**Self-driving disinfectant fogger**

**Who and why**
- A rental firm hires out disinfection robots to hospitals, clinics and schools. Staff fill one and leave; it drives its rooms alone and fogs them.
- Units travel by van, change hands weekly and get knocked. Depot staff repair them with hand tools.

**What it must do**
- Carry 16 litres of hypochlorous acid, chlorine dioxide or 8% peroxide in water.
- Put out at least 2.5 litres an hour in drops of 10 µm or less, to all sides.
- Fog for 1.5 hours on a charge.
- Drive at 0.8 m/s. Stop within 0.3 m on a level floor, dry or damp.
- Climb 8° ramps full, and stand there without power.
- Cross 15 mm sills.

**Limits**
- Pass through and turn round in a 700 mm passage. Height under 1 m.
- At most 65 kg drained; two people lift it.
- 24 V supply, drawing up to 145 W.
- A 2 kN knock on any one wheel leaves no lasting bend.
- Leaks must not reach the electronics. The outside is wiped with the same liquids.

**Must fit**
- Our existing dock: two contacts on the robot's back, each 84 x 14 mm, centred 59 and 81 mm above the floor, charging at 5 A. The dock's infrared marker is 130 mm high.

**Volume and cost**
- 500 a year.
- A mid-priced product: cost matters, but a unit off hire costs more than a better part.

**Design reasoning**

**Fog first, because it sets the power**

2.5 l/h in drops under 10 µm rules out ordinary spray nozzles. An air-atomising nozzle could do it, but at 60 l/min and 3 bar the ideal compression alone takes 10⁵ Pa × 0.001 m³/s × ln 4 = 139 W, nearly the whole 145 W. Ultrasonic discs at 1.7 MHz make drops of about 3 µm (0.34 × the capillary wavelength of 8.6 µm). A bought two-disc head gives 0.75 l/h for 24 W. Three heads give 2.25 l/h, so I need four: 3 l/h and 96 W.

The heads want a steady depth of liquid over them. A pump overfills a shallow tray and a standpipe, open 50 mm above the tray's floor, returns the rest to the tank, so depth hardly depends on pump speed. A 13 W blower pushes about 40 m³/h through the tray, up a 110 mm pipe and out of four 25 mm jets: 0.0111 m³/s over 1,963 mm² is 5.7 m/s. The blower draws outside air through its own filter and hose, so fog doesn't pass the electronics.

**Where 16 kg of liquid goes**

A tank above the tray would feed by gravity and save the pump. It would also sit about 300 mm higher and raise the full robot's centre of mass by 16 × 300 / 71 = 68 mm. I put the tank low in the body, from 282 to 473 mm, with the tray above it. The tank is larger than a fill, because at shutdown the tray drains back into it.

The liquid now lies over the base electronics. A drip tray under tank, pump and the hose joints inside the body holds a leak sensor. If liquid goes on rising it runs out of a spout, across a 3 mm gap into a pipe fixed in the base, and to the floor. The gap lets the body lift off without undoing anything there. Wetted parts are HDPE, PP, PPS, EPDM, silicone and 316 stainless; the decks in the wet section are 304.

**Turning in 700 mm**

Two driven wheels 400 mm apart, in the middle of an oval base, let it spin about its own centre. The farthest point, on the bumpers, is 276 mm out, so it sweeps 552 mm. With the driven axle 150 mm further back, the front bumpers would reach 418 mm out and sweep 837 mm.

Four castors stand at the corners. With six wheels on an uneven floor, the driven pair must be pressed down. A spring alone gives constant grip: set for the full robot, it takes too much from the castors when the tank is empty. I put each drive wheel and a front castor on one rocker. With castors trailing, the wheel takes 60/156 of the pivot's load plus its own weight and 105 N from a soft coil spring. I estimate 168 N a wheel empty and 191 N full.

A 15 mm sill under a drive wheel tilts the rocker by atan(15/156) = 5.5° and the frame 1.1° the other way: 6.6° of the 9° that the buffers allow each way. Beside the wheels, the brakes hang lowest, 26 mm above the floor.

**Torque, holding and knocks**

Full, the robot weighs 55 + 16 = 71 kg. On 8°, with 2% rolling resistance, each wheel needs 697 N × 0.159 × 0.07 m / 2 = 3.9 N m. A direct-drive hub motor rated at 5 N m does that without gears. A gear motor 120 mm long, inboard of the arm, would run into the battery.

Motors don't hold without current, so each wheel has a spring-applied 6 N m brake; the ramp asks 3.4. Its hand release reaches up into the slot under the body, for pushing a dead unit.

The axle is 17 mm C45, quenched and tempered, hollow for the cable, clamped on two flats. A 2 kN knock at mid-tyre acts 45 mm from the arm: 90 N m over 384 mm³ is 234 MPa. The two 6003 bearings straddle the load and see 1 kN each. The castor plates are S355, 12.7 mm on the rockers and 9.53 mm at the rear; I estimate a peak of about 305 MPa at the edge of a seat.

**Seeing, docking and wiring**

The lidar looks out of a 61 mm slot between base deck and body hem. Four posts carry the body across it; the front two fall within the lidar's 270° and each hides about 6°. A depth camera looks ahead and slightly down from 654 mm. Docking cameras sit at 130 mm front and rear, with the contacts below the rear one.

One duct at the back, outside the lidar's view, carries eight cables from base to body through a single 37-pole plug. With skirts off, plug undone and four M8 screws out, the body lifts away by two bars under its deck. The same bars lift the whole drained robot. The battery comes out downward, so the depot must set the robot on blocks.

**Making 500 a year**

Chassis plates are laser cut and bent: holes cost little and there are no tools to pay for. The two body shells are vacuum formed in ABS, each ending about 17 mm short of the widest line of its own curve so that it draws off its mould. Skirts and camera panel carry tabs, bosses and recesses that forming can't give, so they are injection moulded, with draft on those details. The tank is rotationally moulded for its closed shape. Hubs are turned with magnet and bearing seats in one chucking, which keeps the 0.6 mm air gap even.

Assembly runs upward: wheels on the bench, rockers and castors on the base plate, electronics, frame top, skirts; then upper deck, tank, tray, controls and shells. The suction and drain hoses go on while the tank can still be tipped. Mist pipe and outlet push in from above once the shells are on, and pull out by hand, which opens a way to the discs. The battery goes in last, from below.

**Check against the brief**

- Liquid, 16 l: met; the tank holds about 19 l.
- Fog: 3 l/h at the discs, on the heads' rating. Whether 2.5 l/h leave the jets isn't shown; what settles in the pipe has to be measured. Drop size, about 3 µm, and throw to all sides: to be tested.
- Power: 24 V met, 145 W missed. Heads 96, blower 13, pump 3, valve 4, 12 V side 29 and brakes 20 make 165 W before driving. With the brakes' holding current chopped, I count on 170 in all. Dropping a head would still leave 146 W, at only 2.25 l/h, so I have to ask the buyer whether 170 W will do.
- 1.5 hours on a charge: met by calculation, 360 Wh / 170 W = 2.1 h, or 1.7 h from a pack worn to 80%. A full tank lasts over five hours, so it must recharge within one fill.
- 0.8 m/s: met, 109 rpm on a 140 mm tyre; the motor's 150 W at 5 N m allow 286.
- Stopping: 0.15 m dry, from 171 N of brake force, 14 N of rolling resistance and a 30 ms delay; about 0.23 m damp, at friction 0.3. Met by calculation: 0.3 m asks only 68 N of wheels that carry 382 N, a friction of 0.18.
- 8° ramp: motor and brake torque met; grip missed for braking on a damp ramp, otherwise to be tested. It is the weak spot: I estimate a need for friction just under 0.3, which a damp floor barely gives, with nothing left for braking downhill. It takes ramps at 0.3 m/s and doesn't fog on them. It could slide into someone, so the rockers' pivots must move closer to the axles, and the frame's sides be cut back to let them. That loads the drive wheels more but adds nod; how far is to be worked out for braking on a damp ramp.
- 15 mm sills: travel and clearance met; climbing isn't shown. From rest, a 75 mm castor at a 15 mm edge needs a push of 1.33 times its load. The grip for that has to be worked out, then tested.
- Passage: met, 552 mm swept; to be worked out again for the wider base. Height: met, 919 mm.
- Mass: met, 55 kg drained, with a bar on each side for two people. The four posts, 80 mm long, leave about 54 mm for fingers between bar and skirt. Posts of 55 mm would leave only 29 mm, and trapped fingers could mean a dropped robot. The grip still needs a trial with gloves.
- 2 kN knock: missed sideways by the wheel bearings, otherwise to be tested. The castor plates hold on my estimate, 305 of S355's 355 MPa, and the axle by calculation. On the tyre's outer edge the lever grows to 67.5 mm, and 135 N m over 384 mm³ is 352 MPa. That is above the yield of normalised C45, about 305 MPa, but below the 430 MPa or so that quenching and tempering give. Sideways at the tread, 140 N m gives 378 MPa with the thrust, but 3.5 kN on each bearing; a 6003 is rated 3.25 kN static, so larger ones must go in. The bought castors, rated 60 kg or 0.59 kN, are open: their maker must vouch for 2 kN, or stronger ones replace them. The pivots are still to be calculated.
- Leaks and wiping: provided for in the body, to be tested. The 1.5 mm gap round the lidar still needs a seal, and the zinc-plated hinges, posts and brake release levers, which chlorine attacks, must become 316 stainless.
- Dock: contact sizes and heights, and the camera's height, met; charging at 5 A to be tested for heat.
- Hand-tool service: met down to whole units. Tyres are bonded and wheel bearings pressed in, so the depot swaps a complete drive wheel.
- Van travel and weekly knocks: no proof yet; lashing points must be settled and a loaded van trial run.
- Cost: not costed; parts and moulds must be priced for 500 a year before release.

Three more trade-offs. Soft springs and narrow-set castors let the empty robot start to heel at about 43 N of sideways push at the shoulder, and nod in an emergency stop. Anyone leaning on it might topple it. That is a miss, so the castors must stand wider apart. They already fill the skirts' corners, so base plate, skirts and the rear castors' posts must widen with them, for which the passage leaves room; the push it then withstands, empty, has to be worked out and tried. On the power board the plugs of the stop and watch leads are only 26 mm apart; a swap could put 24 V on the motion board, so the watch lead has plugs of 2 mm pitch and the stop lead one of 2.5 mm, and neither fits the other's socket. The 12 V regulator may run hot while charging, which needs a test.

The model that follows doesn't yet have the moved pivots, the castors on a wider base, the larger bearings, the lidar's seal or the stainless parts. I'm holding its release for all of these, for the pricing, and for the buyer's answer on power.

design.py (build123d, millimetres) builds the pieces and their assembly, and ends with product, the parts list, where each made piece names the folder of its shop programs. Its other words: bodies: what moves as one, the first standing still; joins: how the copies of a body hold; joints: a tree, each at 0 in the pose drawn; stops: copies that meet at the end of a range; rolls: how it runs on the floor; springs: their two ends; cables: drawn only; order: each copy with the way it comes from, and how far; show: about six seconds of the product at work; along: threaded on before the wire is fixed; carries: the load of its use; yearly: how many are made in a year; spec: the ratings, loads, sizes and flows of such a product; drives: what moves each axis; tools: tool points with their payload. Part 1 of 5:

FILE: design.py
"""Self-driving disinfectant fogger: 16 litres, ultrasonic, on a differential drive base. The front is -y."""
import functools
import math
from itertools import pairwise

from build123d import *


# Plan of base and body: an oval of four flanks and four corners, as half width and half length
FLANK_R, CORNER_R = 550, 190
BASE, BODY = (240, 265), (237, 252)
WALL = 3  # all covers

# Skirts; a section is a list of (inset from the plan, height, corner radius)
CLEARANCE = 30
SKIRT_LEAN, LEDGE_Z, LEDGE_IN, LEDGE_BLEND, RIM_Z, RIM_IN = 4, 176, 13, 2, 187, 25
REAR_LIFT = 4  # side and rear skirts stand this much above the front one
SEAM_ANGLE, SEAM_PLAY, STEP_ANGLE = 13, 0.2, 25  # degrees round the corner
CREASE_Z, CREASE_DEEP = 98, 5
BUMPER_H, BUMPER_GAP, BUMPER_PROUD, BUMPER_END_R, GROOVE_IN = 20, 64, 2, 4, 7
PEG_X, PEG_D, PEG_BARB, FILM_T, FILM_LEAD, LEAD_HOLE = (58, 100, 165), 5, 0.5, 0.5, (46, 45), 4
END_TABS, CORNER_TAB, SIDE_TAB, TAB_DRAFT = (25, 240), (200, 125), (206, 94), 0.6  # screws from below
EAR_IN, EAR_END = 4.5, 110  # the base plate backs the side skirts' tabs out to the wall
LUG, LUG_Z = (18, 10, 7, 20), 150  # holds a side skirt's top behind the end skirt: glued length, free length, depth, height
DOCK_Z, DOCK_SIDE, DOCK_R, DOCK_BLEND, DOCK_Y = 130, 51, 6, 2, -254
DOCK_LENS, DOCK_LED, DOCK_LEDS = 15, 6, (16, 35)
DOCK_SCREW_X = 35
BOSS_D, BOSS_PILOT = 6, 2.3  # for 2.9 tapping screws

# Base deck and lidar
DECK_Z, DECK_IN, DECK_DROP = 188, 31, 16
PLINTH, PLINTH_TURN, PLINTH_SPAN, PLINTH_H = (96, -168), 17, 62, 7
SURROUND_W, SURROUND_Y = 92, (-229, -134)
LIDAR_Y, LIDAR_SIDE, LIDAR_HEAD = -185, 62, 54
LIDAR_Z, LIDAR_BODY_H, LIDAR_H, LIDAR_HOLES = 152, 47, 68, (36, 18)
DECK_SCREWS = [(x, y) for x in (-120, 120) for y in (-120, 135)]
SURROUND_SCREWS = [(x, -141) for x in (-39, 39)]
DECK_COLLAR = (5, 4)  # raised round posts and pipes to keep spills out: width, height

# Body shells, camera panel and cowl
HEM_Z, WAIST, SHOULDER, TOP = 249, (14.5, 697, 600), (33.5, 777, 32), (100, 797)
SEAM_SHIFT = 16  # each shell is cut this far short of its widest line, for draft
RIDGE_Z, TOP_DRAFT = 787, 1.5  # the top falls from the seam to front and back
SHELL_SEAM, SEAM_TAPE = 2.2, 3  # the shells squeeze a sponge tape between their edges
PANEL_W, PANEL_Z, PANEL_GAP = 80, 588, 0.5
PANEL_DRAFT, PANEL_LAP, LAP_PLAY, LAP_T = 0.6, 6.5, 0.2, 2.5  # the panel's flange lies under the shell's edge
CAMERA_Z, CAMERA_Y, CAMERA_TILT, WINDOW, WINDOW_FLARE, WINDOW_BLEND = 654, -228.5, 6, (20, 70), 17, 1
CAMERA, CAMERA_NOSE, CAMERA_SCREWS = (26, 84, 22), 4, 45
PANEL_BOSS_X, PANEL_BOSSES = 26, ((-222, 598), (-213, 725))
COWL_FOOT, COWL_WAIST, CROWN = (153, 790, 12), (100, 858, 500), (73, 915, 8)
COWL_FLANGE_R, COWL_SCREW_R, COWL_OPENING_R, COWL_DRAFT = 176, 169, 158, 5
COWL_SEAL = (6.35, 10)  # sponge strip round the cowl's foot, level with the roof, which squeezes it 30%
BACK_Y, BACK_Z, BACK_BLEND = 212, 425, 10  # flat service face of the rear shell
HATCH, HATCH_Z, HATCH_GAP = (196, 138), 512, 1
BULGE, BULGE_R, BULGE_DROP, BULGE_DRAFT = (104, 106, 32), 24, 8, 8  # the hatch bulges over the filler cap
HINGE, HINGE_T, HINGE_KNUCKLE, HINGE_HOLES, HINGE_DZ = 40, 1.1, 4.6, (11.3, 12), 40
LATCH_X, LATCH_D, LATCH_FLATS, KEEPER, KEEPER_LAP = 70, 16, 13.5, (25.4, 12.7, 96), 6
CONTROL_WINDOW, CONTROL_Z, CONTROL_LAP = (192, 112), 677, 8  # the controls stand on a panel of the frame, behind a window in the shell
CONTROLS = {"stop": ((-14, 705), 22.3), "beacon": ((-66, 705), 22.3), "switch": ((-66, 643), 20.1), "release": ((-30, 643), 16.2), "jack": ((4, 643), 12.2),
            "air": ((56, 693), 56.5)}  # place and hole
CONTROL_FLANGE, CONTROL_FEET, CONTROL_HEAD = 25, [(x, 193) for x in (-50, 50)], [(x, 193) for x in (-15, 15)]
BACK_SCREWS = [(x, 578) for x in (-110, 110)]
BLOCK, BLOCK_RISE, BLOCK_SCREW_IN, BLOCK_SCREW_Y, GLUE, INSERT_HOLE = (26, 52, 20), 22, 19, 14, 0.1, (5, 10)

# Sheet gauges
THIN, LIGHT, MEDIUM, DECK_T, FRAME_T, BASE_T, PLATE_T, HEAVY = 1.21, 1.52, 2.28, 3.04, 3.42, 6.35, 9.53, 12.7
CLEAR = {3: 3.4, 4: 4.5, 5: 5.5, 6: 6.6, 8: 9}  # clearance holes, ISO 273 medium
CLINCH = {3: 4.2, 4: 5.4, 5: 6.4, 6: 8.7}  # holes for self-clinching nuts and standoffs

# Chassis
BASE_Z = CLEARANCE + WALL
FLOOR_Z = BASE_Z + BASE_T
BASE_IN, FRAME_IN, FRAME_Z = 16, 40, 175
FRAME_UNDER = FRAME_Z - FRAME_T
SIDE_X, SIDE_FLANGE, SIDE_HALF, SIDE_SCREW_X, SIDE_SCREW_Y = 120, 27.5, 72, 101.5, (-55, 0, 55)
CASTOR, CASTOR_D, CASTOR_W, CASTOR_H, CASTOR_TRAIL = (96, 176), 75, 25, 100, 20
CASTOR_PLATE, CASTOR_HOLES, CASTOR_T, CASTOR_ROOM = 60, 48, 2, 64
CASTOR_POSTS, BRIDGE_RIM = [(s * x, y) for x, y in ((70, 104), (18, 206)) for s in (-1, 1)], 13  # they carry the rear castors' bridge
BRIDGE_TOP = CASTOR_H + PLATE_T
BRIDGE_Y, BRIDGE_HALF, BRIDGE_SCREWS = (-230, -208, -106.5, -84), (38, 60), [(s * x, y) for x, y in ((24, -222), (45, -93)) for s in (-1, 1)]  # the lidar's bridge
LIDAR_BRACKET, LIDAR_FEET = (36, 36, 60), (100, 16)
POSTS, POST_AF, POST_L, POST_HOLE = [(x, y) for x in (-172, 172) for y in (-90, 90)], 19.05, 80, 18
DUCT, DUCT_D, DUCT_BORE = (-100, 184), 32, 28
TRUNK_D, TRUNK_FLAT, TRUNK_FLANGE, TRUNK_TAIL, TRUNK_H = 28, 26.5, (36, 2), 6, 31  # the socket of the body's one plug stands up into the slot, under the duct
TRUNK_NOSE, TRUNK_KEY, TRUNK_SHOULDER, TRUNK_BACK, TRUNK_RING = (22, 8), (3, 1.5), (26, 2.5), (24, 38), (36, 14)
TRUNK_LEADS, DUCT_CAP = (3, 4, 4, 4, 3, 4, 5, 3), (6, 2)  # the cables in the duct; its cap's skirt and wall
CONTACT_BLOCK, CONTACT_Y, CONTACT_FEET = (101.6, 25.4, 54), 258, [(-43, 240), (43, 240)]
CONTACT, CONTACT_Z, CONTACT_SCREW_X, CONTACT_SINK, CONTACT_TAP = (84, 14), (59, 81), 28, 1.5, 15.5
CONTACT_NUT_ROOM = (7, 3)  # a nut behind each contact clamps it to its screw, so that no plastic keeps the pressure

# Hub motor, about its own axis with z outward
TRACK, TYRE_D, TYRE_W, RIM_D = 400, 140, 45, 116
AXLE_Z = TYRE_D / 2
HUB_BORE, HUB_ROOM, HUB_MOUTH, HUB_BOSS_D, HUB_END, COVER_END, COVER_PCD = 104, 15, -18, 48, 29, -33.5, 110
BEARING, BEARING_RINGS, SEAL = (17, 35, 10), (22.8, 23.2), (17, 30, 7)  # 6003; DIN 3760 A
STATOR_D, STATOR_L, STATOR_BORE, MAGNET_L, AIR_GAP = 92, 18, 20, 22, 0.6
AXLE_END, AXLE_BORE, AXLE_AF, COLLAR_D, KEY, KEY_DEEP, LEAD_SLOT = -79, 8.5, 14, 24, (6, 14), 3.5, (6.5, 14)  # DIN 6885 A key
LEAD_D, LEAD_Z = 8, 2.5  # the cable's way out through the stator's hub; it is sleeved and sealed in the axle
ENCODER, COVER_TAP, COVER_SPIGOT, SPACER_D = (42, 56, 2), 8, HUB_BORE - 0.1, 22.5
JOURNAL, BEARING_SEAT, STATOR_SEAT, ENCODER_SEAT = 16.98, 34.98, 20.03, 41.96  # f6 with retaining compound, so that the balls take no press; N7; pressed; bonded
STUB_D, BEARING_FLOAT = 16.95, 0.15  # the bearing slides over the seal's track; the cover's screws put no load on the balls
BRAKE, BRAKE_BORE, BRAKE_PCD, BRAKE_TAP = (88, 19), 30, 56, 8
BRAKE_DISC, BRAKE_DISC_Z, BRAKE_AF, BRAKE_FLATS_L = (76, 2.5), -31, 42, 8  # two flats on the hub cover's boss drive the disc
LEVER_Z, LEVER_L, LEVER_SWING = -38, 140, 8  # the brake's hand release reaches up into the slot; pulled outward, it stays
STIRRUP, LEVER_ROD, LEVER_GRIP, LEVER_SLOT = (45.5, 2.5, 8), 6, (10, 22), (33, 58)  # stirrup: inside radius, thickness, width

# Suspension: each arm is a rocker with a drive wheel at its back and a castor at its nose, so the wheels' grip rises with the load.
ARM_X, ARM_W, ARM_L, ARM_BOSS_R, TAIL_END = 140, 30, 96, 11.5, 167
ARM_RISE = 8  # the pivot lies this far under the axle
PIVOT_Z = AXLE_Z - ARM_RISE
ARM_TOP, TAIL_TOP = ARM_RISE + 18, ARM_RISE + 13
NOSE_Y, NOSE_TOP, NOSE_SCREWS, NOSE_TAP = (-16, 36), CASTOR_H - PIVOT_Z, (-6, 10, 26), 14  # the castor arm's seat, from the pivot
ARM_UNDER = ARM_RISE + 0.2 - AXLE_AF / 2  # the clamp bears on the axle, not on the arm
CLAMP_L, CLAMP_SCREW_Y = 52, 17
BUMP = DROOP = 9
BUFFER_Y, BUFFER = 50, (20, 8)
PIVOT_D, PIVOT_L, BUSH = 12, 50, (14, 12, 20, 1)  # ISO 7379 shoulder screw; bush: outside, length, flange, flange thickness
FORK_GAP, FORK_EARS, FORK_W, FORK_FLOOR, FORK_TOP, FORK_TAP = 32.3, (16, 17.4), 34, 6, 15, 12
FORK_SCREWS = [(x, y) for x in (-24, 24) for y in (-11, 11)]
SPRING_D, SPRING_WIRE, SPRING_COILS, SPRING_FREE = 27, 2.8, 12, 108  # 3.7 N/mm, 105 N as drawn: it shifts load from the castors to the wheel
SEAT_T, SEAT_D, SEAT_H = 2, 20.5, 10
SPRING_Z = PIVOT_Z + ARM_TOP + SEAT_T
SPRING_L = FRAME_UNDER - SEAT_T - SPRING_Z
TAIL_UNDER = round((FLOOR_Z + BUFFER[1] - PIVOT_Z + (ARM_L + BUFFER_Y + BUFFER[0] / 2) * math.tan(math.radians(DROOP))) * math.cos(math.radians(DROOP)), 2)
PILLAR_D, PILLAR_HOLE = 15.875, 14
PILLAR_L = round(FRAME_UNDER - BUFFER[1] - PIVOT_Z - TAIL_TOP / math.cos(math.radians(BUMP)) - (ARM_L + BUFFER_Y + BUFFER[0] / 2) * math.tan(math.radians(BUMP)), 1)

# Battery and electronics
BATTERY, STRAP_W, STRAP_FOOT, STRAP_SCREWS, PAD_T, PAD_SQUEEZE = (183, 126, 75), 60, 17, [(x, y) for x in (-18, 18) for y in (-76, 76)], 6, 2
BATTERY_PLAY, BATTERY_COVER, BATTERY_SCREWS = 0.5, (186, 166), (156, 148)  # the pack is let down through the base plate, with the robot on blocks
BATTERY_PLUG, BATTERY_POCKET = (-78, 50, 45), (28, 26)  # its socket looks up out of a corner pocket, and its lead has 190 of slack
TRAY_RISE, DECK_RISE, EAR_T = 10, DECK_Z - WALL - FRAME_Z, 2
TRAY_Z = BRIDGE_TOP + TRAY_RISE
TRAY_TOP = TRAY_Z + MEDIUM
TRAY_SCREWS = [(-50, -146), (50, -146), (-78, 130), (78, 130), (0, 192)]
COMPUTER, COMPUTER_Y, COMPUTER_HOLES = (120, 100, 38), -88, (134, 56)
DRIVER, DRIVER_Y, DRIVER_HOLES = (150, 97, 31), 22, (141, 70)
BOARD, POWER_BOARD, BOARD_T, BOARD_HOLE_IN, BOARD_POST = (110, 80), (130, 80), 1.6, 5, 10
POWER_AT, MOTION_AT, FOGGER_AT = (-76, 140), (66, 140), (0, 142)
POWER_PLUGS = {"battery": (56, 12), "drives": (39, -24), "fogger": (-23, 31), "contacts": (-8, 33), "jack": (-57, 15), "switch": (-59, 2), "stop": (-59, -14),
               "right brake": (-26, -34), "left brake": (-12, -34), "computer": (12, -34), "motion": (1, -34), "watch": (-43, -34)}
MOTION_PLUGS = {"supply": (-47, 20), "watch": (-48, -12), "driver": (-20, -33), "computer": (16, -33), "right bumper": (29, -33), "left bumper": (39, -33),
                "fogger": (-30, 33), "beacon": (-16, 33)}
FOGGER_PLUGS = {"supply": (-36, 31), "motion": (-47, 8), "fan": (-47, -14), "tray float": (-34, -34), "tank float": (-20, -34), "leak": (-6, -34),
                "valve": (10, -34), "pump": (26, -34), **{f"head {k + 1}": (-14 + 16 * k, 32) for k in range(4)}}
SADDLE, SADDLE_H = 12, 14  # cable clips
RADIO, RADIO_Y, RADIO_HOLES = (70, 46, 20), -104, 82
CONVERTER, CONVERTER_AT, CONVERTER_HOLES = (74, 74, 32), (-62, 98), 86  # holds the fogger at 24 V from a pack of 21 to 29.4

# Body frame
UPPER_Z = FRAME_Z + POST_L
UPPER_TOP = UPPER_Z + DECK_T
UPPER_IN, SHELF_IN, ROOF_IN, STUD_L = 8, 18, 45, 30
SHELF_Z, SHELF_LIP, SHELF_LIP_HALF, SHELF_TAB, ROOF_Z = 591, 23, 45, 22, 763
SHELF_UNDER, ROOF_TOP = SHELF_Z - MEDIUM, ROOF_Z + DECK_T
SHELF_Y = (PANEL_BOSSES[0][0] + MEDIUM, BACK_Y - WALL)
CAMERA_FOOT, CAMERA_HEAD, CAMERA_FLANGE = [(x, 576) for x in (-22, 22)], [(x, -193) for x in (-22, 22)], 30
WET_HOLE, SHELF_GROMMET, DECK_GROMMET = (115, 150), (40, 32, 48, 2), (20, 15, 25, 3)  # grommets: hole, bore, flange, panel
DUCT_Z = UPPER_Z - 27  # it reaches down over the back of the trunk's plug
DUCT_L = round(SHELF_Z + 8 - DUCT_Z)  # through the whole wet section
ANGLE, ANGLE_SCREWS = (18, 36, 32), (15, 28)
GRIP = (25.4, 124, 9.525, 3)  # a bar under each side of the upper deck, lower than the hem, to lift the robot by: width, length, thickness, edge

# Tank and fogger
DRIP_T, DRIP_H, DRIP_Y, DRIP_R = 2, 15, (-206, 229), (24, 75)  # under the tank, the pump and every hose joint
DRIP_FLOOR = UPPER_TOP + GLUE + DRIP_T
SPILL, SPOUT_D, SPOUT_BORE, SPOUT_LIP, SPOUT_L = (141, 103), 20, 17, 2, 11  # what wets the sensor and goes on rising runs out of the body's spout, 4 l/min,
SPILL_L = 218  # and falls through a wider pipe of the base to the floor
TANK, TANK_Y, TANK_WALL, TANK_R, TANK_EDGE = (310, 362, 191), -21, 4, 30, 14  # 19 l: 16 l and the 2.6 l that come back from the atomising tray
KEEL, KEEL_R, TANK_FALL = 96, 60, 6  # the floor falls to a level keel, which has both ports
CRADLE_Y, CRADLE_T, CRADLE_H, CRADLE_EAR, CRADLE_HALF = (-135, -25, 85), 12, 22, 20, 153
TANK_Z = DRIP_FLOOR + GLUE + CRADLE_H
TANK_TOP = TANK_Z + TANK[2]
BAND_Y, BAND_W, BAND_DEEP, BAND_X, BAND_SCREW_X, BAND_PAD_L = (-135, 45), 25, 6, 160, 176, 250
BAND_UNDER = TANK_TOP - BAND_DEEP + PAD_T - PAD_SQUEEZE
MOUTH, NECK_TILT, TOWER_R, TOWER_L = (204, 531), 40, 48, 120  # the filler leans out through the hatch: y and z of its mouth
NECK_D, NECK_H, NECK_BORE, NECK_HOLE, NECK_PITCH, STRAINER_RIM = 70, 26, 58, 66, 4, 1.5
PORT_Y, FEED_X, DRAIN_X, TANK_PORT, ELBOW_DROP = 108, -10, -34, 12, 12.5
PORT_Z = TANK_Z - ELBOW_DROP
PORT, PORT_PITCH, PORT_HOLE, TAIL_L, HOSE_BORE, HOSE_D, HOSE_BEND = 13.157, 1.337, 13.5, 26, 8, 12, 30  # G1/4 ports, 8 mm tails; the silicone hose kinks in a tighter bend
WASHER_T, WASHER_SET, TAIL_ROOT = 1.5, 1.2, 8  # sealing washers, free and squeezed; where a hose begins
TANK_FLOAT, TRAY_FLOAT, FLOAT_THREAD, FLOAT_L, FLOAT_BOSS = (-95, 114), (-92, -5), 24, (185, 90), (30, 10)
FULL_L = 50  # the tank's upper float sounds the beacon at 16 l
PAN, PAN_Y, PAN_R, PAN_DEEP, PAN_FLANGE, PAN_DRAFT = (240, 230), -45, 30, 85, 20, 3
PAN_UNDER = SHELF_Z - PAN_DEEP + WALL
PAN_FLOOR = PAN_UNDER + WALL
LID_SCREWS = [(x, PAN_Y + y) for x in (-133, 133) for y in (-80, 0, 80)] + [(x, PAN_Y + y) for x in (-65, 65) for y in (-128, 128)]
GASKET_T, LID_POST, LID_HOLE = 8, 14, 5  # the screws stop on the posts, with the foam squeezed 29%
LID_Z = SHELF_UNDER + LID_POST - WALL
HOOD_H, HOOD_DRAFT = 36, 5  # leaves the fountains 74 of headroom
HOOD_UNDER = LID_Z + HOOD_H
HOOD_TOP = HOOD_UNDER + WALL
LID_GROMMET, COWL_GROMMET, GROMMET_RIM, GROMMET_LIP = 110, 118, 2, (0.8, 0.8)  # their holes; a lip's overlap and thickness
PIPE_D, PIPE_BORE, PIPE_L, PIPE_Z = 110, 97.4, 272, HOOD_TOP + GROMMET_RIM  # it pulls out by two of its jets, which leaves an arm's way down to the discs
PIPE_SEAT, PIPE_NOSE, PIPE_SOCKET = 102, 10, (100, 11)  # both ends are turned, so that no fit depends on the pipe as extruded
OUTLET_RIM, OUTLET_SPIGOT, JET_D, JET_R, JET_LEAN = 6, 10, 25, 36, 35
HEADS, HEAD, HEAD_STUD = [(x, y) for x in (-40, 40) for y in (-32, 22)], (70, 45, 24), 16
WEIR, VALVE, WEIR_H, SPIGOT_D, SPIGOT_WALL = (-92, -70), (92, -70), 50, 14, 2
FAN_Y, FAN_FLANGE, FAN_HOLES, FAN_BORE = -104, (80, 3), 71.5, 62  # a radial blower: about 40 m3/h against 240 Pa, 6 m/s at the jets, 75 g of fog a cubic metre
FAN_W, FAN_WALL, FAN_MOUTH, FAN_OFFSET, FAN_ROTOR, SCROLL = 33, 2, 56, 22, (72, 56), (49, 44, 37)
AIR_BORE, AIR_D, AIR_BEND, AIR_X, AIR_SPIGOT = 50, 56, 60, 125, 20  # the fan draws from outside, through a filter and a hose of its own
BAFFLE, BAFFLE_Y, BAFFLE_HOLE = (140, 86, 40), -60, 70
PUMP, PUMP_D, PUMP_L, PUMP_HOLES, PUMP_AXIS = (60, 192), 38, 54, (26, 50), 21  # its inlet lies under the tank's floor
PUMP_PAD, PUMP_PAD_SET = 3, 2.5  # rubber, free and squeezed: it seals the screw holes and stands higher than the spout
PUMP_Z = DRIP_FLOOR + PUMP_PAD_SET
FILTER_D, FILTER_L, FILTER_TURN = 25, 40, 60  # it lies aslant under the shelf, which leaves its hoses room to bend
FEED_L, FILTER_FROM, RISER_FROM = 45, 58, 129  # from the corner of the feed hose to the tray's wall, the filter's middle and the riser
FILTER_Z = SHELF_UNDER - 1.5 - FILTER_D / 2
DRAIN_HOLE, DRAIN_CLIP, DRAIN_DROP = (DRAIN_X, 212), (84, 196), 10  # the drain hose ends under the upper deck, below the tank
DRAIN_Z = UPPER_Z - DRAIN_DROP
CREST_Y, CREST_Z, DRAIN_SAG = 169, TANK_Z + TANK_WALL + HOSE_BORE / 2, 36  # it climbs at 45 degrees until its bore is level with the tank's floor, and loops under the deck
LEAK_AT, LEAK = (60, 146), (70, 18, 2.5)

UP, DOWN, FORE, AFT = Vector(0, 0, 1), Vector(0, 0, -1), Vector(0, -1, 0), Vector(0, 1, 0)
ON = (Align.CENTER, Align.CENTER, Align.MIN)
UNDER = (Align.CENTER, Align.CENTER, Align.MAX)
SIDES = (-1, 1)


# ---------------------------------------------------------------- outlines and sections
def tan(degrees):
    return math.tan(math.radians(degrees))


def grid(size, centre=(0, 0)):
    return [(centre[0] + i * size[0] / 2, centre[1] + k * size[1] / 2) for i in SIDES for k in SIDES]


def ring(radius, count, first=0):
    return [(radius * math.cos(a), radius * math.sin(a)) for a in (math.radians(first + 360 * k / count) for k in range(count))]


def facing(point, way):
    """The place at point whose z looks along way."""
    way = Vector(way).normalized()
    return Location(Plane(point, x_dir=(1, 0, 0) if abs(way.X) < 1e-9 else UP.cross(way), z_dir=way))


def oval_centres(size):
    """Centres of the side flank, the corner and the end flank in the oval's +x, +y quarter."""
    side, end = Vector(size[0] - FLANK_R, 0), Vector(0, size[1] - FLANK_R)
    way = (side - end).normalized()
    return side, (side + end) / 2 + Vector(way.Y, -way.X) * math.sqrt((FLANK_R - CORNER_R) ** 2 - (side - end).length ** 2 / 4), end


def oval(size, inset=0):
    side, corner, end = oval_centres(size)
    p, q = (c + (corner - c).normalized() * (FLANK_R - inset) for c in (side, end))
    points = [(p.X, -p.Y), (p.X, p.Y), (q.X, q.Y), (-q.X, q.Y), (-p.X, p.Y), (-p.X, -p.Y), (-q.X, -q.Y), (q.X, -q.Y)]
    with BuildLine() as line:
        for k, start in enumerate(points):
            RadiusArc(start, points[(k + 1) % 8], inset - (CORNER_R if k % 2 else FLANK_R))
    return line.wire()


def oval_y(size, inset, x):
    """How far the oval reaches along y at x."""
    _, corner, end = oval_centres(size)
    on_flank = abs(x) < corner.X * (FLANK_R - inset) / (FLANK_R - CORNER_R)
    centre, radius = (end, FLANK_R) if on_flank else (corner, CORNER_R)
    return centre.Y + math.sqrt((radius - inset) ** 2 - (abs(x) - centre.X) ** 2)


def oblong(size, radius, inset=0):
    with BuildSketch() as sketch:
        RectangleRounded(size[0] - 2 * inset, size[1] - 2 * inset, radius - inset)
    return sketch.face().outer_wire()


def section(rows):
    """A closed outline through rows of (x, y) or (x, y, corner radius)."""
    with BuildSketch() as sketch:
        corners = [row[:2] for row in rows]
        Polygon(*corners[:: 1 if sum(a[0] * b[1] - b[0] * a[1] for a, b in pairwise(corners + corners[:1])) > 0 else -1], align=None)
        for x, y, radius in (row for row in rows if len(row) > 2):
            fillet(sketch.vertices().sort_by_distance((x, y, 0))[0], radius)
    return sketch.sketch


def beside(rows, wall):
    """The line that runs one wall to the right of rows."""
    ways = [(Vector(b[:2]) - Vector(a[:2])).normalized() for a, b in pairwise(rows)]
    out = []
    for row, a, b in zip(rows, ways[:1] + ways, ways + ways[-1:]):
        p = Vector(row[:2]) + Vector(a.Y + b.Y, -a.X - b.X) * (wall / (1 + a.dot(b)))
        out.append((p.X, p.Y, *(r + math.copysign(1, a.cross(b).Z) * wall for r in row[2:])))
    return out


def strip(rows, wall):
    """The section of a wall whose left face follows rows."""
    return section(rows + beside(rows, wall)[::-1])


def swept(outline, sketch):
    """A section (inset, height) carried round a plan."""
    path = outline()
    start, inward = path @ 0, UP.cross(path % 0)
    inward *= -math.copysign(1, inward.dot(start))
    with BuildPart() as band:
        with BuildSketch(Plane(start, x_dir=inward, z_dir=inward.cross(UP))):
            add(sketch)
        sweep(path=path, is_frenet=True)
    return band.part


def filled(outline, rows):
    """The solid inside a section that is carried round a plan; the section's last row is its innermost."""
    core, low, high = rows[-1][0], rows[0][1], rows[-1][1]
    with BuildPart() as solid:
        add(swept(outline, section(rows if rows[0][0] == core else [(core, low), *rows])))
        with BuildSketch(Plane.XY.offset(low)):
            make_face(outline(core).edges())
        extrude(amount=high - low, dir=UP)
    return solid.part


def prism(rows, low, high, plane=Plane.XY):
    with BuildPart() as solid:
        with BuildSketch(plane.offset(low)):
            add(section(rows))
        extrude(amount=high - low, dir=plane.z_dir)
    return solid.part


def turned(rows):
    """A solid of revolution about z through rows of (radius, z)."""
    with BuildPart() as solid:
        with BuildSketch(Plane.XZ):
            add(section(rows))
        revolve(axis=Axis.Z)
    return solid.part


def sleeve(bore, outside, low, high):
    return turned([(bore / 2, low), (outside / 2, low), (outside / 2, high), (bore / 2, high)])


def folded(path, thickness, width, plane=Plane.YZ):
    """Bent sheet whose left face follows path, with inside radii of one thickness."""
    turns = [(Vector(b) - Vector(a)).cross(Vector(c) - Vector(b)).Z for a, b, c in zip(path, path[1:], path[2:])]
    rows = [path[0], *((*p, thickness * (1 if turn > 0 else 2)) for p, turn in zip(path[1:], turns)), path[-1]]
    with BuildPart() as sheet:
        with BuildSketch(plane):
            add(strip(rows, thickness))
        extrude(amount=width / 2, both=True)
    return sheet.part


def mirrored(rows):
    """A whole outline from its +x half."""
    return rows + [(-row[0], *row[1:]) for row in reversed(rows)]


def bores(points, d, low, high, plane=Plane.XY):
    """Cylinders to take away: holes of d at points of a plane, from low to high along its normal."""
    with BuildPart() as holes:
        with BuildSketch(plane.offset(low)):
            with Locations(*points):
                Circle(d / 2)
        extrude(amount=high - low)
    return holes.part


def drilled(*groups):
    """Circles for groups of (points, diameter)."""
    with BuildSketch() as holes:
        for points, d in groups:
            with Locations(*points):
                Circle(d / 2)
    return holes.sketch


base_plan, body_plan = functools.partial(oval, BASE), functools.partial(oval, BODY)


# ---------------------------------------------------------------- skirts, bumpers and base deck
def skirt_rows(lift, foot=CLEARANCE):
    return [(SKIRT_LEAN * (foot - CLEARANCE) / (LEDGE_Z - CLEARANCE), foot), (SKIRT_LEAN, LEDGE_Z + lift), (LEDGE_IN, LEDGE_Z + 1 + lift), (RIM_IN, RIM_Z + lift)]


@functools.cache
def skirt_skin(lift):
    foot, edge, root, rim = skirt_rows(lift)
    return filled(base_plan, [foot, (*edge, LEDGE_BLEND), (*root, 2 * LEDGE_BLEND), rim, (RIM_IN + 30, RIM_Z + lift)])


@functools.cache
def skirt_room(lift):
    rows = beside(skirt_rows(lift, CLEARANCE - 10), WALL)
    return filled(base_plan, [*rows, (rows[-1][0], RIM_Z + 20), (RIM_IN + 30, RIM_Z + 20)])


def ray(angle, reach, aside=0):
    """A point reach out from the centre of the base's right front corner, at angle from +x, moved aside toward the rear."""
    corner, way = oval_centres(BASE)[1], Vector(1, 0).rotate(Axis.Z, -angle)
    p = Vector(corner.X, -corner.Y) + way * reach + UP.cross(way) * aside
    return p.X, p.Y


def end_sector(angle, aside=0, inner=None):
    """All in front of the two rays at angle; with inner, only the part to the right of that edge."""
    edge = [ray(angle, 60, aside), ray(angle, 280, aside), (ray(angle, 280)[0], -340)]
    return prism(edge + inner if inner else mirrored(edge), -40, 260)


def bumper_sector(aside):
    x = BUMPER_GAP / 2 - aside
    return end_sector(STEP_ANGLE, aside, [(x - 4, -340), (x + 4, -190)])


def tab(plan, root, touch, plane):
    """A screw tab under the base plate, drafted along the plane's x from its root; it meets the plate at touch."""
    tip = root - math.copysign(80, root)
    rows = [(root, CLEARANCE), (tip, CLEARANCE + 80 * tan(TAB_DRAFT)), *((u, BASE_Z + (abs(u) - touch) * tan(TAB_DRAFT)) for u in (tip, root))]
    return prism(plan, CLEARANCE - 1, BASE_Z + 1) & prism(rows, -300, 300, plane)


def end_tabs():
    x, y = CORNER_TAB
    middle = tab(mirrored([(END_TABS[0] + 9, 9 - END_TABS[1], 4), (END_TABS[0] + 13, -280)]), -BASE[1], BASE[1] - BASE_IN, Plane.YZ)
    corner = tab([(x - 8, 9 - y, 4), (250, 9 - y), (250, -190), (x - 11, -190)], -190, oval_y(BASE, BASE_IN, x - 9), Plane.YZ)
    return [middle, corner, corner.mirror(Plane.YZ)]


END_SKIRT_SCREWS = [(s * x, -y) for x, y in (END_TABS, CORNER_TAB) for s in SIDES]
SIDE_SKIRT_SCREWS = [(SIDE_TAB[0], s * SIDE_TAB[1]) for s in SIDES]
BUMPER_Z = CLEARANCE + BUMPER_H / 2
DOCK_PLANE = Plane((0, DOCK_Y, DOCK_Z), x_dir=(1, 0, 0), z_dir=FORE)


def dock_recess(grow, back=0):
    with BuildPart() as recess:
        with BuildSketch(DOCK_PLANE.offset(-back)):
            RectangleRounded(DOCK_SIDE + 2 * grow, DOCK_SIDE + 2 * grow, DOCK_R + grow)
        extrude(amount=20, taper=-6)
    return recess.part


@functools.cache
def skirt_reliefs(wall):
    """The creased hollows and the bumper grooves of the front skirt, as seen from outside (0) or from inside (one wall)."""
    lean = SKIRT_LEAN / (LEDGE_Z - CLEARANCE)
    crease = beside([(-20 * lean, CLEARANCE - 20), ((CREASE_Z - CLEARANCE) * lean, CREASE_Z), (-12, CREASE_Z + 14)], wall)
    groove = beside([(GROOVE_IN, CLEARANCE - 20), (GROOVE_IN, CLEARANCE + BUMPER_H + 0.2), (-12, CLEARANCE + BUMPER_H + 1.2)], wall)
    narrower = functools.partial(oval, (BASE[0] - CREASE_DEEP, BASE[1] + 0.6))
    hollow = swept(narrower, section([*crease, (-12, CLEARANCE - 20)])) & end_sector(STEP_ANGLE, wall)
    with BuildPart() as slot:
        add(swept(base_plan, section([*groove, (-12, CLEARANCE - 20)])))
        add(bumper_sector(wall), mode=Mode.INTERSECT)
        fillet(slot.faces().sort_by(Axis.X)[0].edges().sort_by(Axis.Z)[-1], BUMPER_END_R + wall)
    return hollow, slot.part, slot.part.mirror(Plane.YZ)


def peg_holes():
    with BuildPart() as holes:
        for x in PEG_X:
            with Locations(*[facing((s * x, -oval_y(BASE, GROOVE_IN, x), BUMPER_Z), FORE) for s in SIDES]):
                Cone(PEG_D / 2 + 0.05, PEG_D / 2 + 0.25, 16)
    return holes.part


def boss(length):
    """A drafted screw boss that ends on z = 0 and runs along +z into its wall."""
    return turned([(0, 0), (BOSS_D / 2, 0), (BOSS_D / 2 + length * tan(1), length), (0, length)])


def pilot(depth):
    return turned([(0, -1), (BOSS_PILOT / 2 + 0.08, -1), (BOSS_PILOT / 2 - 0.08, depth), (0, depth)])


@functools.cache
def front_skirt_body():
    with BuildPart() as body:
        add(skirt_skin(0))
        for relief in skirt_reliefs(0):
            add(relief, mode=Mode.SUBTRACT)
        add(dock_recess(0), mode=Mode.SUBTRACT)
        fillet(body.edges(Select.NEW), DOCK_BLEND)
        add(peg_holes(), mode=Mode.SUBTRACT)
    return body.part


def end_skirt(body, lift, reliefs=()):
    """Its outer body, hollowed round the tabs and the docking camera's recess and bosses."""
    dock_screws = [DOCK_PLANE.location * Pos(s * DOCK_SCREW_X, 0, -WALL) for s in SIDES]
    with BuildPart() as room:
        add(skirt_room(lift))
        for relief in reliefs:
            add(relief, mode=Mode.SUBTRACT)
        add(end_tabs(), mode=Mode.SUBTRACT)
        add(dock_recess(WALL - 0.5), mode=Mode.SUBTRACT)
        with Locations(*dock_screws):
            add(boss(14), mode=Mode.SUBTRACT)
    with BuildPart() as skirt:
        add(body)
        add(room.part, mode=Mode.SUBTRACT)
        add(end_sector(SEAM_ANGLE, -SEAM_PLAY), mode=Mode.INTERSECT)
        with Locations(*dock_screws):
            add(pilot(7.6), mode=Mode.SUBTRACT)
    return skirt.part


def front_skirt_blank():
    return end_skirt(front_skirt_body(), 0, skirt_reliefs(WALL))


def make_front_skirt():
    with BuildPart() as skirt:
        add(front_skirt_blank())
        add(bores(END_SKIRT_SCREWS, CLEAR[4], CLEARANCE, BASE_Z), mode=Mode.SUBTRACT)
        add(bores(mirrored([FILM_LEAD]), LEAD_HOLE, BASE[1] - BASE_IN, BASE[1], Plane.XZ), mode=Mode.SUBTRACT)
    return skirt.part


def contact_window():
    low, high = CONTACT_Z[0] - CONTACT[1] / 2 - 4, FLOOR_Z + CONTACT_BLOCK[2] + 1
    with BuildPart() as window:
        with BuildSketch(Plane((0, 15 - BASE[1], (low + high) / 2), x_dir=(1, 0, 0), z_dir=FORE)):
            RectangleRounded(CONTACT_BLOCK[0] + 3, high - low, 2)
        extrude(amount=25, taper=-1)
    return window.part


@functools.cache
def rear_skirt_body():
    """Drawn looking forward, like the front skirt."""
    with BuildPart() as body:
        add(skirt_skin(REAR_LIFT))
        add(dock_recess(0), mode=Mode.SUBTRACT)
        add(contact_window(), mode=Mode.SUBTRACT)
    return body.part


def rear_skirt_blank():
    return end_skirt(rear_skirt_body(), REAR_LIFT)


def make_rear_skirt():
    with BuildPart() as skirt:
        add(rear_skirt_blank())
        add(bores(END_SKIRT_SCREWS, CLEAR[4], CLEARANCE, BASE_Z), mode=Mode.SUBTRACT)
    return skirt.part


def side_sector():
    edge = [ray(SEAM_ANGLE, reach, SEAM_PLAY) for reach in (60, 280)]
    return prism(edge + [(x, -y) for x, y in reversed(edge)], -40, 260)


def side_skirt_blank():
    with BuildPart() as room:
        add(skirt_room(REAR_LIFT))
        for x, y in SIDE_SKIRT_SCREWS:
            add(tab([(x - 9, y - 9, 4), (x - 9, y + 9, 4), (260, y + 13), (260, y - 13)], BASE[0], BASE[0] - EAR_IN - 5, Plane.XZ), mode=Mode.SUBTRACT)
    with BuildPart() as skirt:
        add(skirt_skin(REAR_LIFT))
        add(room.part, mode=Mode.SUBTRACT)
        add(side_sector(), mode=Mode.INTERSECT)
    return skirt.part


def make_side_skirt():
    with BuildPart() as skirt:
        add(side_skirt_blank())
        add(bores(SIDE_SKIRT_SCREWS, CLEAR[4], CLEARANCE, BASE_Z), mode=Mode.SUBTRACT)
    return skirt.part


def lug_place(side, end):
    """On the inside of a side skirt, at its seam; x looks outward and y past the seam."""
    lean, corner = SKIRT_LEAN / (LEDGE_Z - CLEARANCE), oval_centres(BASE)[1]
    out = Vector(1, 0).rotate(Axis.Z, SEAM_ANGLE)
    radial, along = Vector(side * out.X, end * out.Y), Vector(-side * out.Y, end * out.X)
    origin = Vector(side * corner.X, end * corner.Y, LUG_Z) + radial * (CORNER_R - WALL - (LUG_Z - CLEARANCE) * lean)
    return Location(Plane(origin, x_dir=radial + UP * lean, z_dir=(radial + UP * lean).cross(along)))


def make_skirt_lug():
    (glued, free, deep, high), radius = LUG, CORNER_R - WALL - SKIRT_LEAN
    arc = lambda y: (math.sqrt(radius**2 - y**2) - radius - GLUE / 2, y)
    with BuildPart() as lug:
        with BuildSketch():
            with BuildLine():
                ThreePointArc(arc(-glued), arc(-glued / 2), arc(0))
                Polyline(arc(0), (-1, free), (-deep, free), (-deep, -glued), arc(-glued))
            make_face()
        extrude(amount=high / 2, both=True)
    return lug.part


def make_bumper():
    """The +x strip, about its middle height; turned over, it is the other one."""
    half, back = BUMPER_H / 2, GROOVE_IN - FILM_T
    with BuildPart() as bumper:
        add(swept(base_plan, section([(back, -half), (back, half), (-BUMPER_PROUD, half - 0.4, 5), (-BUMPER_PROUD, 0.4 - half, 5)])))
        add(bumper_sector(-0.4), mode=Mode.INTERSECT)
        fillet(bumper.faces().sort_by(Axis.X)[0].edges().sort_by(Axis.Y)[:-1], BUMPER_END_R)
        for x in PEG_X:
            root, barb = oval_y(BASE, back - 3, x), oval_y(BASE, GROOVE_IN + WALL, x + PEG_D / 2 + PEG_BARB) - 0.1
            with Locations(facing((x, -barb, 0), AFT)):
                add(turned([(0, barb - root), (PEG_D / 2, barb - root), (PEG_D / 2, 0), (PEG_D / 2 + PEG_BARB, 0), (PEG_D / 2 - 0.8, 3.5), (0, 3.5)]))
    return bumper.part


def make_bumper_film():
    half = BUMPER_H / 2 - 2
    with BuildPart() as film:
        add(swept(base_plan, section([(GROOVE_IN - FILM_T, -half), (GROOVE_IN, -half), (GROOVE_IN, half), (GROOVE_IN - FILM_T, half)])))
        add(bumper_sector(-3), mode=Mode.INTERSECT)
        add(bores([(x, 0) for x in PEG_X], PEG_D + 0.4, 150, 300, Plane.XZ), mode=Mode.SUBTRACT)
    return film.part


def make_docking_bezel():
    with BuildPart() as bezel:
        with BuildSketch():
            RectangleRounded(DOCK_SIDE + 7, DOCK_SIDE + 7, DOCK_R)
            Circle(DOCK_LENS / 2 + 0.2, mode=Mode.SUBTRACT)
            with Locations(*grid(DOCK_LEDS)):
                Circle(DOCK_LED / 2 + 0.2, mode=Mode.SUBTRACT)
        extrude(amount=-WALL)
    return bezel.part


DECK_HOLES = [(POSTS, 24), ([DUCT, SPILL], DUCT_D + 0.6)]
LEVERS = [(s * (TRACK / 2 + LEVER_Z - LEVER_GRIP[0] / 2 - 2 + LEVER_SLOT[0] / 2), 0) for s in SIDES]  # the middles of their slots
lever_slot = functools.partial(oblong, LEVER_SLOT, 6)


def collar_rows(wall, inner):
    """A collar on the deck's top, as (inset from its hole, height)."""
    wide, high = DECK_COLLAR
    return beside([(-wide - 6, -8), (-wide, high, 4), (inner, high)], wall)


def deck_collar(d, wall):
    rows = collar_rows(wall, d / 2)
    return turned([(0, rows[0][1]), *((d / 2 - inset, *rest) for inset, *rest in rows)])


@functools.cache
def deck_body(wall):
    """The base deck as a solid: its outside (0) or the room under it (one wall)."""
    foot = DECK_Z - DECK_DROP - 3 * wall
    foot_rows = [(-x, *rest) for x, *rest in beside([(-14, -8), (-9, PLINTH_H, 6), (0, PLINTH_H)], wall)]
    rib_rows = beside([(-12, -8), (-7, PLINTH_H - 1, 6), (5, PLINTH_H - 1, 6), (10, -8)], wall)
    with BuildPart() as plinth:
        with Locations(*[(s * PLINTH_SPAN / 2, -3) for s in SIDES]):
            add(turned([(0, foot_rows[0][1]), *foot_rows]))
        add(prism(rib_rows, -PLINTH_SPAN / 2, PLINTH_SPAN / 2, Plane.YZ))
    with BuildPart() as deck:
        add(filled(base_plan, beside([(DECK_IN + (foot - DECK_Z) * tan(4), foot), (DECK_IN, DECK_Z, 5), (DECK_IN + 10, DECK_Z)], wall)))
        with Locations(*[Location((s * PLINTH[0], PLINTH[1], DECK_Z), (0, 0, s * PLINTH_TURN)) for s in SIDES]):
            add(plinth.part)
        for points, d in DECK_HOLES:
            with Locations(*[(x, y, DECK_Z) for x, y in points]):
                add(deck_collar(d, wall))
        with Locations(*[(x, y, DECK_Z) for x, y in LEVERS]):
            add(filled(lever_slot, collar_rows(wall, 4)))
    return deck.part

def surround_outline(grow=0):
    (front, rear), x = SURROUND_Y, SURROUND_W / 2 + grow
    return section(mirrored([(x, front - grow, 2 + grow), (x, rear + grow, 2 + grow)]))


def make_base_deck():
    with BuildPart() as deck:
        add(deck_body(0))
        add(deck_body(WALL), mode=Mode.SUBTRACT)
        with BuildSketch(Plane.XY.offset(DECK_Z - WALL - 2)):
            add(surround_outline(0.4))
            add(drilled((DECK_SCREWS, CLEAR[4])))
        extrude(amount=2 * WALL, mode=Mode.SUBTRACT)
        with BuildSketch(Plane.XY.offset(DECK_Z - WALL)):
            with Locations(*LEVERS):
                add(Face(lever_slot()))
        extrude(amount=WALL + DECK_COLLAR[1], dir=UP, mode=Mode.SUBTRACT)
        for points, d in DECK_HOLES:
            add(bores(points, d, DECK_Z - WALL, DECK_Z + DECK_COLLAR[1]), mode=Mode.SUBTRACT)
    return deck.part


def make_lidar_surround():
    with BuildPart() as surround:
        with BuildSketch():
            add(surround_outline())
            with Locations((0, LIDAR_Y)):
                RectangleRounded(LIDAR_SIDE + 3, LIDAR_SIDE + 3, 9, mode=Mode.SUBTRACT)
            with Locations(*SURROUND_SCREWS):
                Circle(CLEAR[4] / 2, mode=Mode.SUBTRACT)
        extrude(amount=WALL)
    return surround.part


# ---------------------------------------------------------------- body shells, camera panel and cowl
BODY_LEAN = math.degrees(math.atan(WAIST[0] / (WAIST[1] - HEM_Z)))
BACK_PLANE = Plane((0, BACK_Y, 0), x_dir=(1, 0, 0), z_dir=FORE)  # looks inward
PANEL_FRONT = BODY[1] - 8
HINGE_X = HATCH_GAP / 2 - HATCH[0] / 2
HINGE_Z = [HATCH_Z + s * HINGE_DZ for s in SIDES]


def hinge_screws(side):
    return [(HINGE_X + side * HINGE_HOLES[0], z + s * HINGE_HOLES[1]) for z in HINGE_Z for s in SIDES]


@functools.cache
def front_skin(wall=0, foot=HEM_Z, past=-SHELL_SEAM / 2):
    """The front half of the body as a solid: its outside (0) or its room (one wall), up to past behind the seam."""
    plan = functools.partial(oval, (BODY[0], BODY[1] + SEAM_SHIFT))
    roof = [(y, RIDGE_Z - wall + y * tan(TOP_DRAFT)) for y in (-300, past)]
    with BuildPart() as skin:
        with Locations((0, SEAM_SHIFT)):
            add(filled(plan, beside([((foot - HEM_Z) * tan(BODY_LEAN), foot), WAIST, SHOULDER, TOP], wall)))
        add(prism([*roof, (past, 100), (-300, 100)], -300, 300, Plane.YZ), mode=Mode.INTERSECT)
    return skin.part


def rear_skin(wall=0, foot=HEM_Z, past=-SHELL_SEAM / 2):
    flat = beside([(BACK_Y, 800), (BACK_Y, BACK_Z, 20), (BACK_Y + 50, BACK_Z - 75)], wall)
    with BuildPart() as skin:
        add(front_skin(wall, foot, past), rotation=(0, 0, 180))
        add(prism([*flat, (BACK_Y + 50, 800)], -260, 260, Plane.YZ), mode=Mode.SUBTRACT)
        fillet(skin.edges(Select.NEW), BACK_BLEND - wall)
    return skin.part


def block_place(side, level):
    """A shell block's origin: on the inside of the shells' seam."""
    z = level + BLOCK_RISE
    x = BODY[0] - (z - HEM_Z) * tan(BODY_LEAN) - WALL
    return Pos(side * x, 0, z) * Rot(0, (0 if side > 0 else 180) - side * BODY_LEAN, 0)


def flank(y):
    """The point at y of a block's glued face, which follows the two shells."""
    radius = FLANK_R - WALL - 7
    return Vector(math.sqrt(radius**2 - (abs(y) + SEAM_SHIFT) ** 2) - radius - GLUE, y)


BLOCKS = [block_place(side, level) for level in (UPPER_TOP, SHELF_Z) for side in SIDES]
BLOCK_SIDE = facing(flank(BLOCK_SCREW_Y), (flank(BLOCK_SCREW_Y + 1) - flank(BLOCK_SCREW_Y - 1)).cross(UP))
BLOCK_REAR = facing((-BLOCK_SCREW_IN, BLOCK[1] / 2, 0), AFT)


def make_shell_block():
    half = BLOCK[1] / 2
    with BuildPart() as block:
        with BuildSketch():
            with BuildLine():
                for s in SIDES:
                    ThreePointArc(flank(0), flank(s * half / 2), flank(s * half))
                Polyline(flank(half), (-BLOCK[0], half), (-BLOCK[0], -half), flank(-half))
            make_face()
        extrude(amount=BLOCK[2] / 2, both=True)
        r, deep = INSERT_HOLE[0] / 2, INSERT_HOLE[1]
        with Locations(BLOCK_SIDE, BLOCK_REAR):
            add(turned([(0, 1), (r, 1), (r, -deep), (0, -deep - r * tan(31))]), mode=Mode.SUBTRACT)  # for M4 heat-set inserts
    return block.part


def panel_outline(grow, draft=PANEL_DRAFT):
    """The camera panel's outline, drawn back from the front; it widens by the draft."""
    x = PANEL_W / 2 + grow
    with BuildPart() as outline:
        with BuildSketch(Plane.XZ.offset(PANEL_FRONT)):
            add(section(mirrored([(x, PANEL_Z - grow, 1.1 + abs(grow)), (x, 800, 2)])))
        extrude(amount=-100, taper=-draft)
    return outline.part


def make_front_shell():
    with BuildPart() as shell:
        add(front_skin())
        add(front_skin(WALL, HEM_Z - 40, 6), mode=Mode.SUBTRACT)
        add(bores([(0, 0)], 2 * COWL_OPENING_R, ROOF_Z, 800), mode=Mode.SUBTRACT)
        add(panel_outline(PANEL_GAP), mode=Mode.SUBTRACT)
    return shell.part


def make_seam_tape():
    """On the front shell's -x edge, from the hem to the cowl.."""
    half = BODY[0] - (SEAM_SHIFT + SHELL_SEAM / 2) ** 2 / (2 * FLANK_R)
    eaves = SHOULDER[0] + (RIDGE_Z - SHOULDER[1]) * (TOP[0] - SHOULDER[0]) / (TOP[1] - SHOULDER[1])
    with BuildPart() as tape:
        with BuildSketch(Plane.XZ.offset(SHELL_SEAM / 2)):
            with Locations((-half, 0)):
                add(strip([(0, HEM_Z), WAIST, SHOULDER, (eaves, RIDGE_Z), (half - COWL_OPENING_R, RIDGE_Z)], WALL))
        extrude(amount=-SEAM_TAPE)
    return tape.part


def back_openings():
    with BuildSketch() as openings:
        with Locations((0, HATCH_Z)):
            RectangleRounded(*HATCH, 8)
        with Locations((0, CONTROL_Z)):
            RectangleRounded(*CONTROL_WINDOW, 8)
    return openings.sketch


def make_rear_shell():
    with BuildPart() as shell:
        add(rear_skin())
        add(rear_skin(WALL, HEM_Z - 40, 6), mode=Mode.SUBTRACT)
        add(bores([(0, 0)], 2 * COWL_OPENING_R, ROOF_Z, 800), mode=Mode.SUBTRACT)
        with BuildSketch(BACK_PLANE):
            add(back_openings())
            with Locations(*BACK_SCREWS):
                Circle(CLEAR[4] / 2)
            with Locations(*hinge_screws(-1)):
                Circle(CLEAR[3] / 2)
        extrude(amount=WALL + 1, mode=Mode.SUBTRACT)
        with Locations(*[place * BLOCK_SIDE for place in BLOCKS]):
            Cylinder(CLEAR[4] / 2, 12, mode=Mode.SUBTRACT)
    return shell.part


HATCH_PLACE = facing((0, BACK_Y - WALL, HATCH_Z), AFT)  # its y looks down
BULGE_ROWS = [(-5, WALL), (0, WALL, WALL), (BULGE[2] * tan(BULGE_DRAFT), WALL + BULGE[2], 10), (20, WALL + BULGE[2])]
bulge_plan = functools.partial(oblong, BULGE[:2], BULGE_R)
HATCH_SCREWS = [(x, HATCH_Z - z) for x, z in hinge_screws(1)]


def hatch_outline():
    with BuildSketch() as outline:
        RectangleRounded(HATCH[0] - 2 * HATCH_GAP, HATCH[1] - 2 * HATCH_GAP, 8 - HATCH_GAP)
    return outline.sketch


def lock_hole():
    with BuildSketch() as hole:
        with Locations((LATCH_X, 0)):
            Circle(LATCH_D / 2 + 0.1)
            Rectangle(2 * LATCH_D, LATCH_FLATS + 0.2, mode=Mode.INTERSECT)
    return hole.sketch


def make_hatch():
    with BuildPart() as hatch:
        with BuildSketch():
            add(hatch_outline())
            with Locations((0, BULGE_DROP)):
                add(Face(bulge_plan(BULGE_ROWS[0][0])), mode=Mode.SUBTRACT)
            add(lock_hole(), mode=Mode.SUBTRACT)
            add(drilled((HATCH_SCREWS, CLEAR[3])), mode=Mode.SUBTRACT)
        extrude(amount=WALL)
        with Locations((0, BULGE_DROP)):
            add(tub(bulge_plan, BULGE_ROWS, WALL))
    return hatch.part


def make_hatch_keeper():
    """The hatch shuts against its one face, and the lock's cam turns behind the other.."""
    with BuildPart() as keeper:
        Box(*KEEPER, align=ON)
    return keeper.part


CAMERA_PLACE = facing((0, CAMERA_Y, CAMERA_Z), (0, -1, -tan(CAMERA_TILT)))
PANEL_SCREWS = [facing((s * PANEL_BOSS_X, y, z), FORE) for y, z in PANEL_BOSSES for s in SIDES]


def camera_window(grow):
    with BuildPart() as window:
        for depth in (0, 25):
            with BuildSketch(Plane(CAMERA_PLACE).offset(depth)):
                flare = 2 * (grow + depth * tan(WINDOW_FLARE))
                SlotOverall(WINDOW[1] + flare, WINDOW[0] + flare, rotation=90)
        loft(ruled=True)
    return window.part


@functools.cache
def camera_panel_body():
    """The panel and its flange as a solid."""
    with BuildPart() as face:
        add(panel_outline(0))
        add(front_skin(), mode=Mode.INTERSECT)
    with BuildPart() as body:
        add(panel_outline(PANEL_LAP, -PANEL_DRAFT))
        add(front_skin(WALL + LAP_PLAY), mode=Mode.INTERSECT)
        add(face.part)
        add(camera_window(0), mode=Mode.SUBTRACT)
        fillet(body.edges(Select.NEW), WINDOW_BLEND)
    return body.part


def make_camera_panel():
    with BuildPart() as room:
        add(panel_outline(-WALL))
        add(front_skin(WALL, HEM_Z - 40, 6), mode=Mode.INTERSECT)
        add(front_skin(WALL + LAP_PLAY + LAP_T))
        add(camera_window(WALL - 0.6), mode=Mode.SUBTRACT)
        with Locations(*PANEL_SCREWS):
            add(boss(26), mode=Mode.SUBTRACT)
    with BuildPart() as panel:
        add(camera_panel_body())
        add(room.part, mode=Mode.SUBTRACT)
        add(bores([(0, 0)], 2 * COWL_OPENING_R, ROOF_Z, 800), mode=Mode.SUBTRACT)
        with Locations(*PANEL_SCREWS):
            add(pilot(13), mode=Mode.SUBTRACT)
    return panel.part


def cowl_radius(z):
    """Of its foot, which passes through the roof."""
    return COWL_FOOT[0] + (COWL_FOOT[1] - z) * tan(COWL_DRAFT)


def cowl_rows():
    """The cowl's outside as (-radius, height, corner radius), from the flange to the hole in the crown."""
    flange = ROOF_TOP + WALL
    rows = [(COWL_FLANGE_R, flange), (cowl_radius(flange), flange, 3), COWL_FOOT, COWL_WAIST, CROWN, (COWL_GROMMET / 2, CROWN[1])]
    return [(-row[0], *row[1:]) for row in rows]


COWL_SCREWS = ring(COWL_SCREW_R, 4, 45)


def make_cowl():
    with BuildPart() as cowl:
        with BuildSketch(Plane.XZ):
            add(strip(cowl_rows(), WALL))
        revolve(axis=Axis.Z)
        add(bores(COWL_SCREWS, CLEAR[4], ROOF_TOP, ROOF_TOP + WALL), mode=Mode.SUBTRACT)
    return cowl.part


def make_cowl_seal():
    thick, high = COWL_SEAL
    return turned([(cowl_radius(z) + GLUE / 2 + out, z) for z, out in ((RIDGE_Z, 0), (RIDGE_Z, thick), (RIDGE_Z - high, thick), (RIDGE_Z - high, 0))])


# ---------------------------------------------------------------- chassis
def turned_round(points):
    return points + [(-x, -y) for x, y in points]


SIDE_SCREWS = [(s * SIDE_SCREW_X, y) for s in SIDES for y in SIDE_SCREW_Y]
PIVOT_SCREWS = [(s * (ARM_X + x), y - ARM_L) for s in SIDES for x, y in FORK_SCREWS]
SPRINGS, BUFFERS = ([(s * ARM_X, y) for s in SIDES] for y in (0, BUFFER_Y))
CASTORS = turned_round([(s * CASTOR[0], CASTOR[1]) for s in SIDES])  # the rear pair, then the front pair from the left
CASTOR_SCREWS = [p for centre in CASTORS for p in grid((CASTOR_HOLES, CASTOR_HOLES), centre)]


def make_base_plate():
    wheel_x, brake_x, clamp_x = TRACK / 2 - TYRE_W / 2 - 4, ARM_X + ARM_W / 2 - 2, ARM_X - ARM_W / 2 - 4
    notch = [(260, TYRE_D / 2 + 6), (wheel_x, TYRE_D / 2 + 6, 6), (wheel_x, BRAKE[0] / 2 + 6, 6), (brake_x, BRAKE[0] / 2 + 6, 6), (brake_x, CLAMP_L / 2 + 8, 6), (clamp_x, CLAMP_L / 2 + 8, 6)]
    with BuildPart() as plate:
        with BuildSketch():
            make_face(base_plan(EAR_IN).edges())
            Rectangle(2 * BASE[0], 2 * EAR_END, mode=Mode.INTERSECT)
            make_face(base_plan(BASE_IN).edges())
            for s in SIDES:
                add(section([(s * x, y, *r) for x, y, *r in notch] + [(s * x, -y, *r) for x, y, *r in reversed(notch)]), mode=Mode.SUBTRACT)
            with Locations(*[Location((x, y), math.degrees(math.atan2(y, x))) * Pos(50, 0) for x, y in CASTORS]):
                SlotCenterToCenter(100, 2 * CASTOR_ROOM, mode=Mode.SUBTRACT)
            RectangleRounded(BATTERY[0] + 2 * BATTERY_PLAY, BATTERY[1] + 2 * BATTERY_PLAY, 6, mode=Mode.SUBTRACT)
            add(drilled((SIDE_SCREWS + PIVOT_SCREWS, CLEAR[6]), (CONTACT_FEET, CLEAR[5]), (CASTOR_POSTS, CLEAR[8]), (BRIDGE_SCREWS + BUFFERS, 6), (STRAP_SCREWS + grid(BATTERY_SCREWS), 5),
                        (turned_round(END_SKIRT_SCREWS + SIDE_SKIRT_SCREWS), 4), ([SPILL], DUCT_D + 0.4)), mode=Mode.SUBTRACT)
        extrude(amount=BASE_T)
    return plate.part


def make_frame_side():
    tip = SIDE_X - SIDE_FLANGE
    with BuildPart() as side:
        add(folded([(tip, FRAME_UNDER), (SIDE_X, FRAME_UNDER), (SIDE_X, FLOOR_Z), (tip, FLOOR_Z)], FRAME_T, 2 * SIDE_HALF, Plane.XZ))
        add(prism(mirrored([(30, AXLE_Z - 19, 8), (30, AXLE_Z + 60, 8)]), tip, SIDE_X, Plane.YZ), mode=Mode.SUBTRACT)  # way for the motor's and the brake's cable
        add(bores([(SIDE_SCREW_X, y) for y in SIDE_SCREW_Y], CLINCH[6], FLOOR_Z, FRAME_UNDER), mode=Mode.SUBTRACT)
    return side.part


def make_castor_bridge():
    """Flat plate on four posts, for the two rear castors."""
    (front_x, front_y), (rear_x, rear_y), rim = CASTOR_POSTS[1], CASTOR_POSTS[3], BRIDGE_RIM
    (x, y), half = CASTOR, CASTOR_PLATE / 2 + 4
    outline = [(front_x - rim, y - half + 10, 25), (front_x - rim, front_y - rim, 10), (front_x + rim, front_y - rim, 10), (x + half, y - half, 20), (x + half, y + half, 8),
               (x - half, y + half, 30), (rear_x + rim, rear_y + rim, 30)]
    with BuildPart() as bridge:
        with BuildSketch():
            add(section(mirrored(outline)))
            add(drilled((CASTOR_POSTS, CLEAR[8]), (CASTOR_SCREWS[:8], 5), (TRAY_SCREWS[2:], 4)), mode=Mode.SUBTRACT)
        extrude(amount=PLATE_T)
    return bridge.part


def make_lidar_bridge():
    (a, b, c, d), (narrow, wide), foot = BRIDGE_Y, BRIDGE_HALF, FLOOR_Z + FRAME_T
    with BuildPart() as bridge:
        add(folded([(a, foot), (b, foot), (b, BRIDGE_TOP), (c, BRIDGE_TOP), (c, foot), (d, foot)], FRAME_T, 2 * wide))
        add(prism(mirrored([(narrow, a, 4), (narrow, b + 8), (wide, b + 8, 4), (wide, d, 4)]), FLOOR_Z, BRIDGE_TOP), mode=Mode.INTERSECT)
        with BuildSketch(Plane.XY.offset(FLOOR_Z)):
            add(drilled((BRIDGE_SCREWS, CLEAR[6]), (TRAY_SCREWS[:2] + grid(LIDAR_FEET, (0, LIDAR_Y)), CLINCH[4])))
        extrude(amount=BRIDGE_TOP - FLOOR_Z, mode=Mode.SUBTRACT)
    return bridge.part


def trunk_outline(play=0):
    """The socket's thread with its flat, which looks forward."""
    r = TRUNK_D / 2 + play
    with BuildSketch() as outline:
        Circle(r)
        with Locations((0, r)):
            Rectangle(2 * TRUNK_D, TRUNK_FLAT + 2 * play, align=(Align.CENTER, Align.MAX), mode=Mode.INTERSECT)
    return outline.sketch
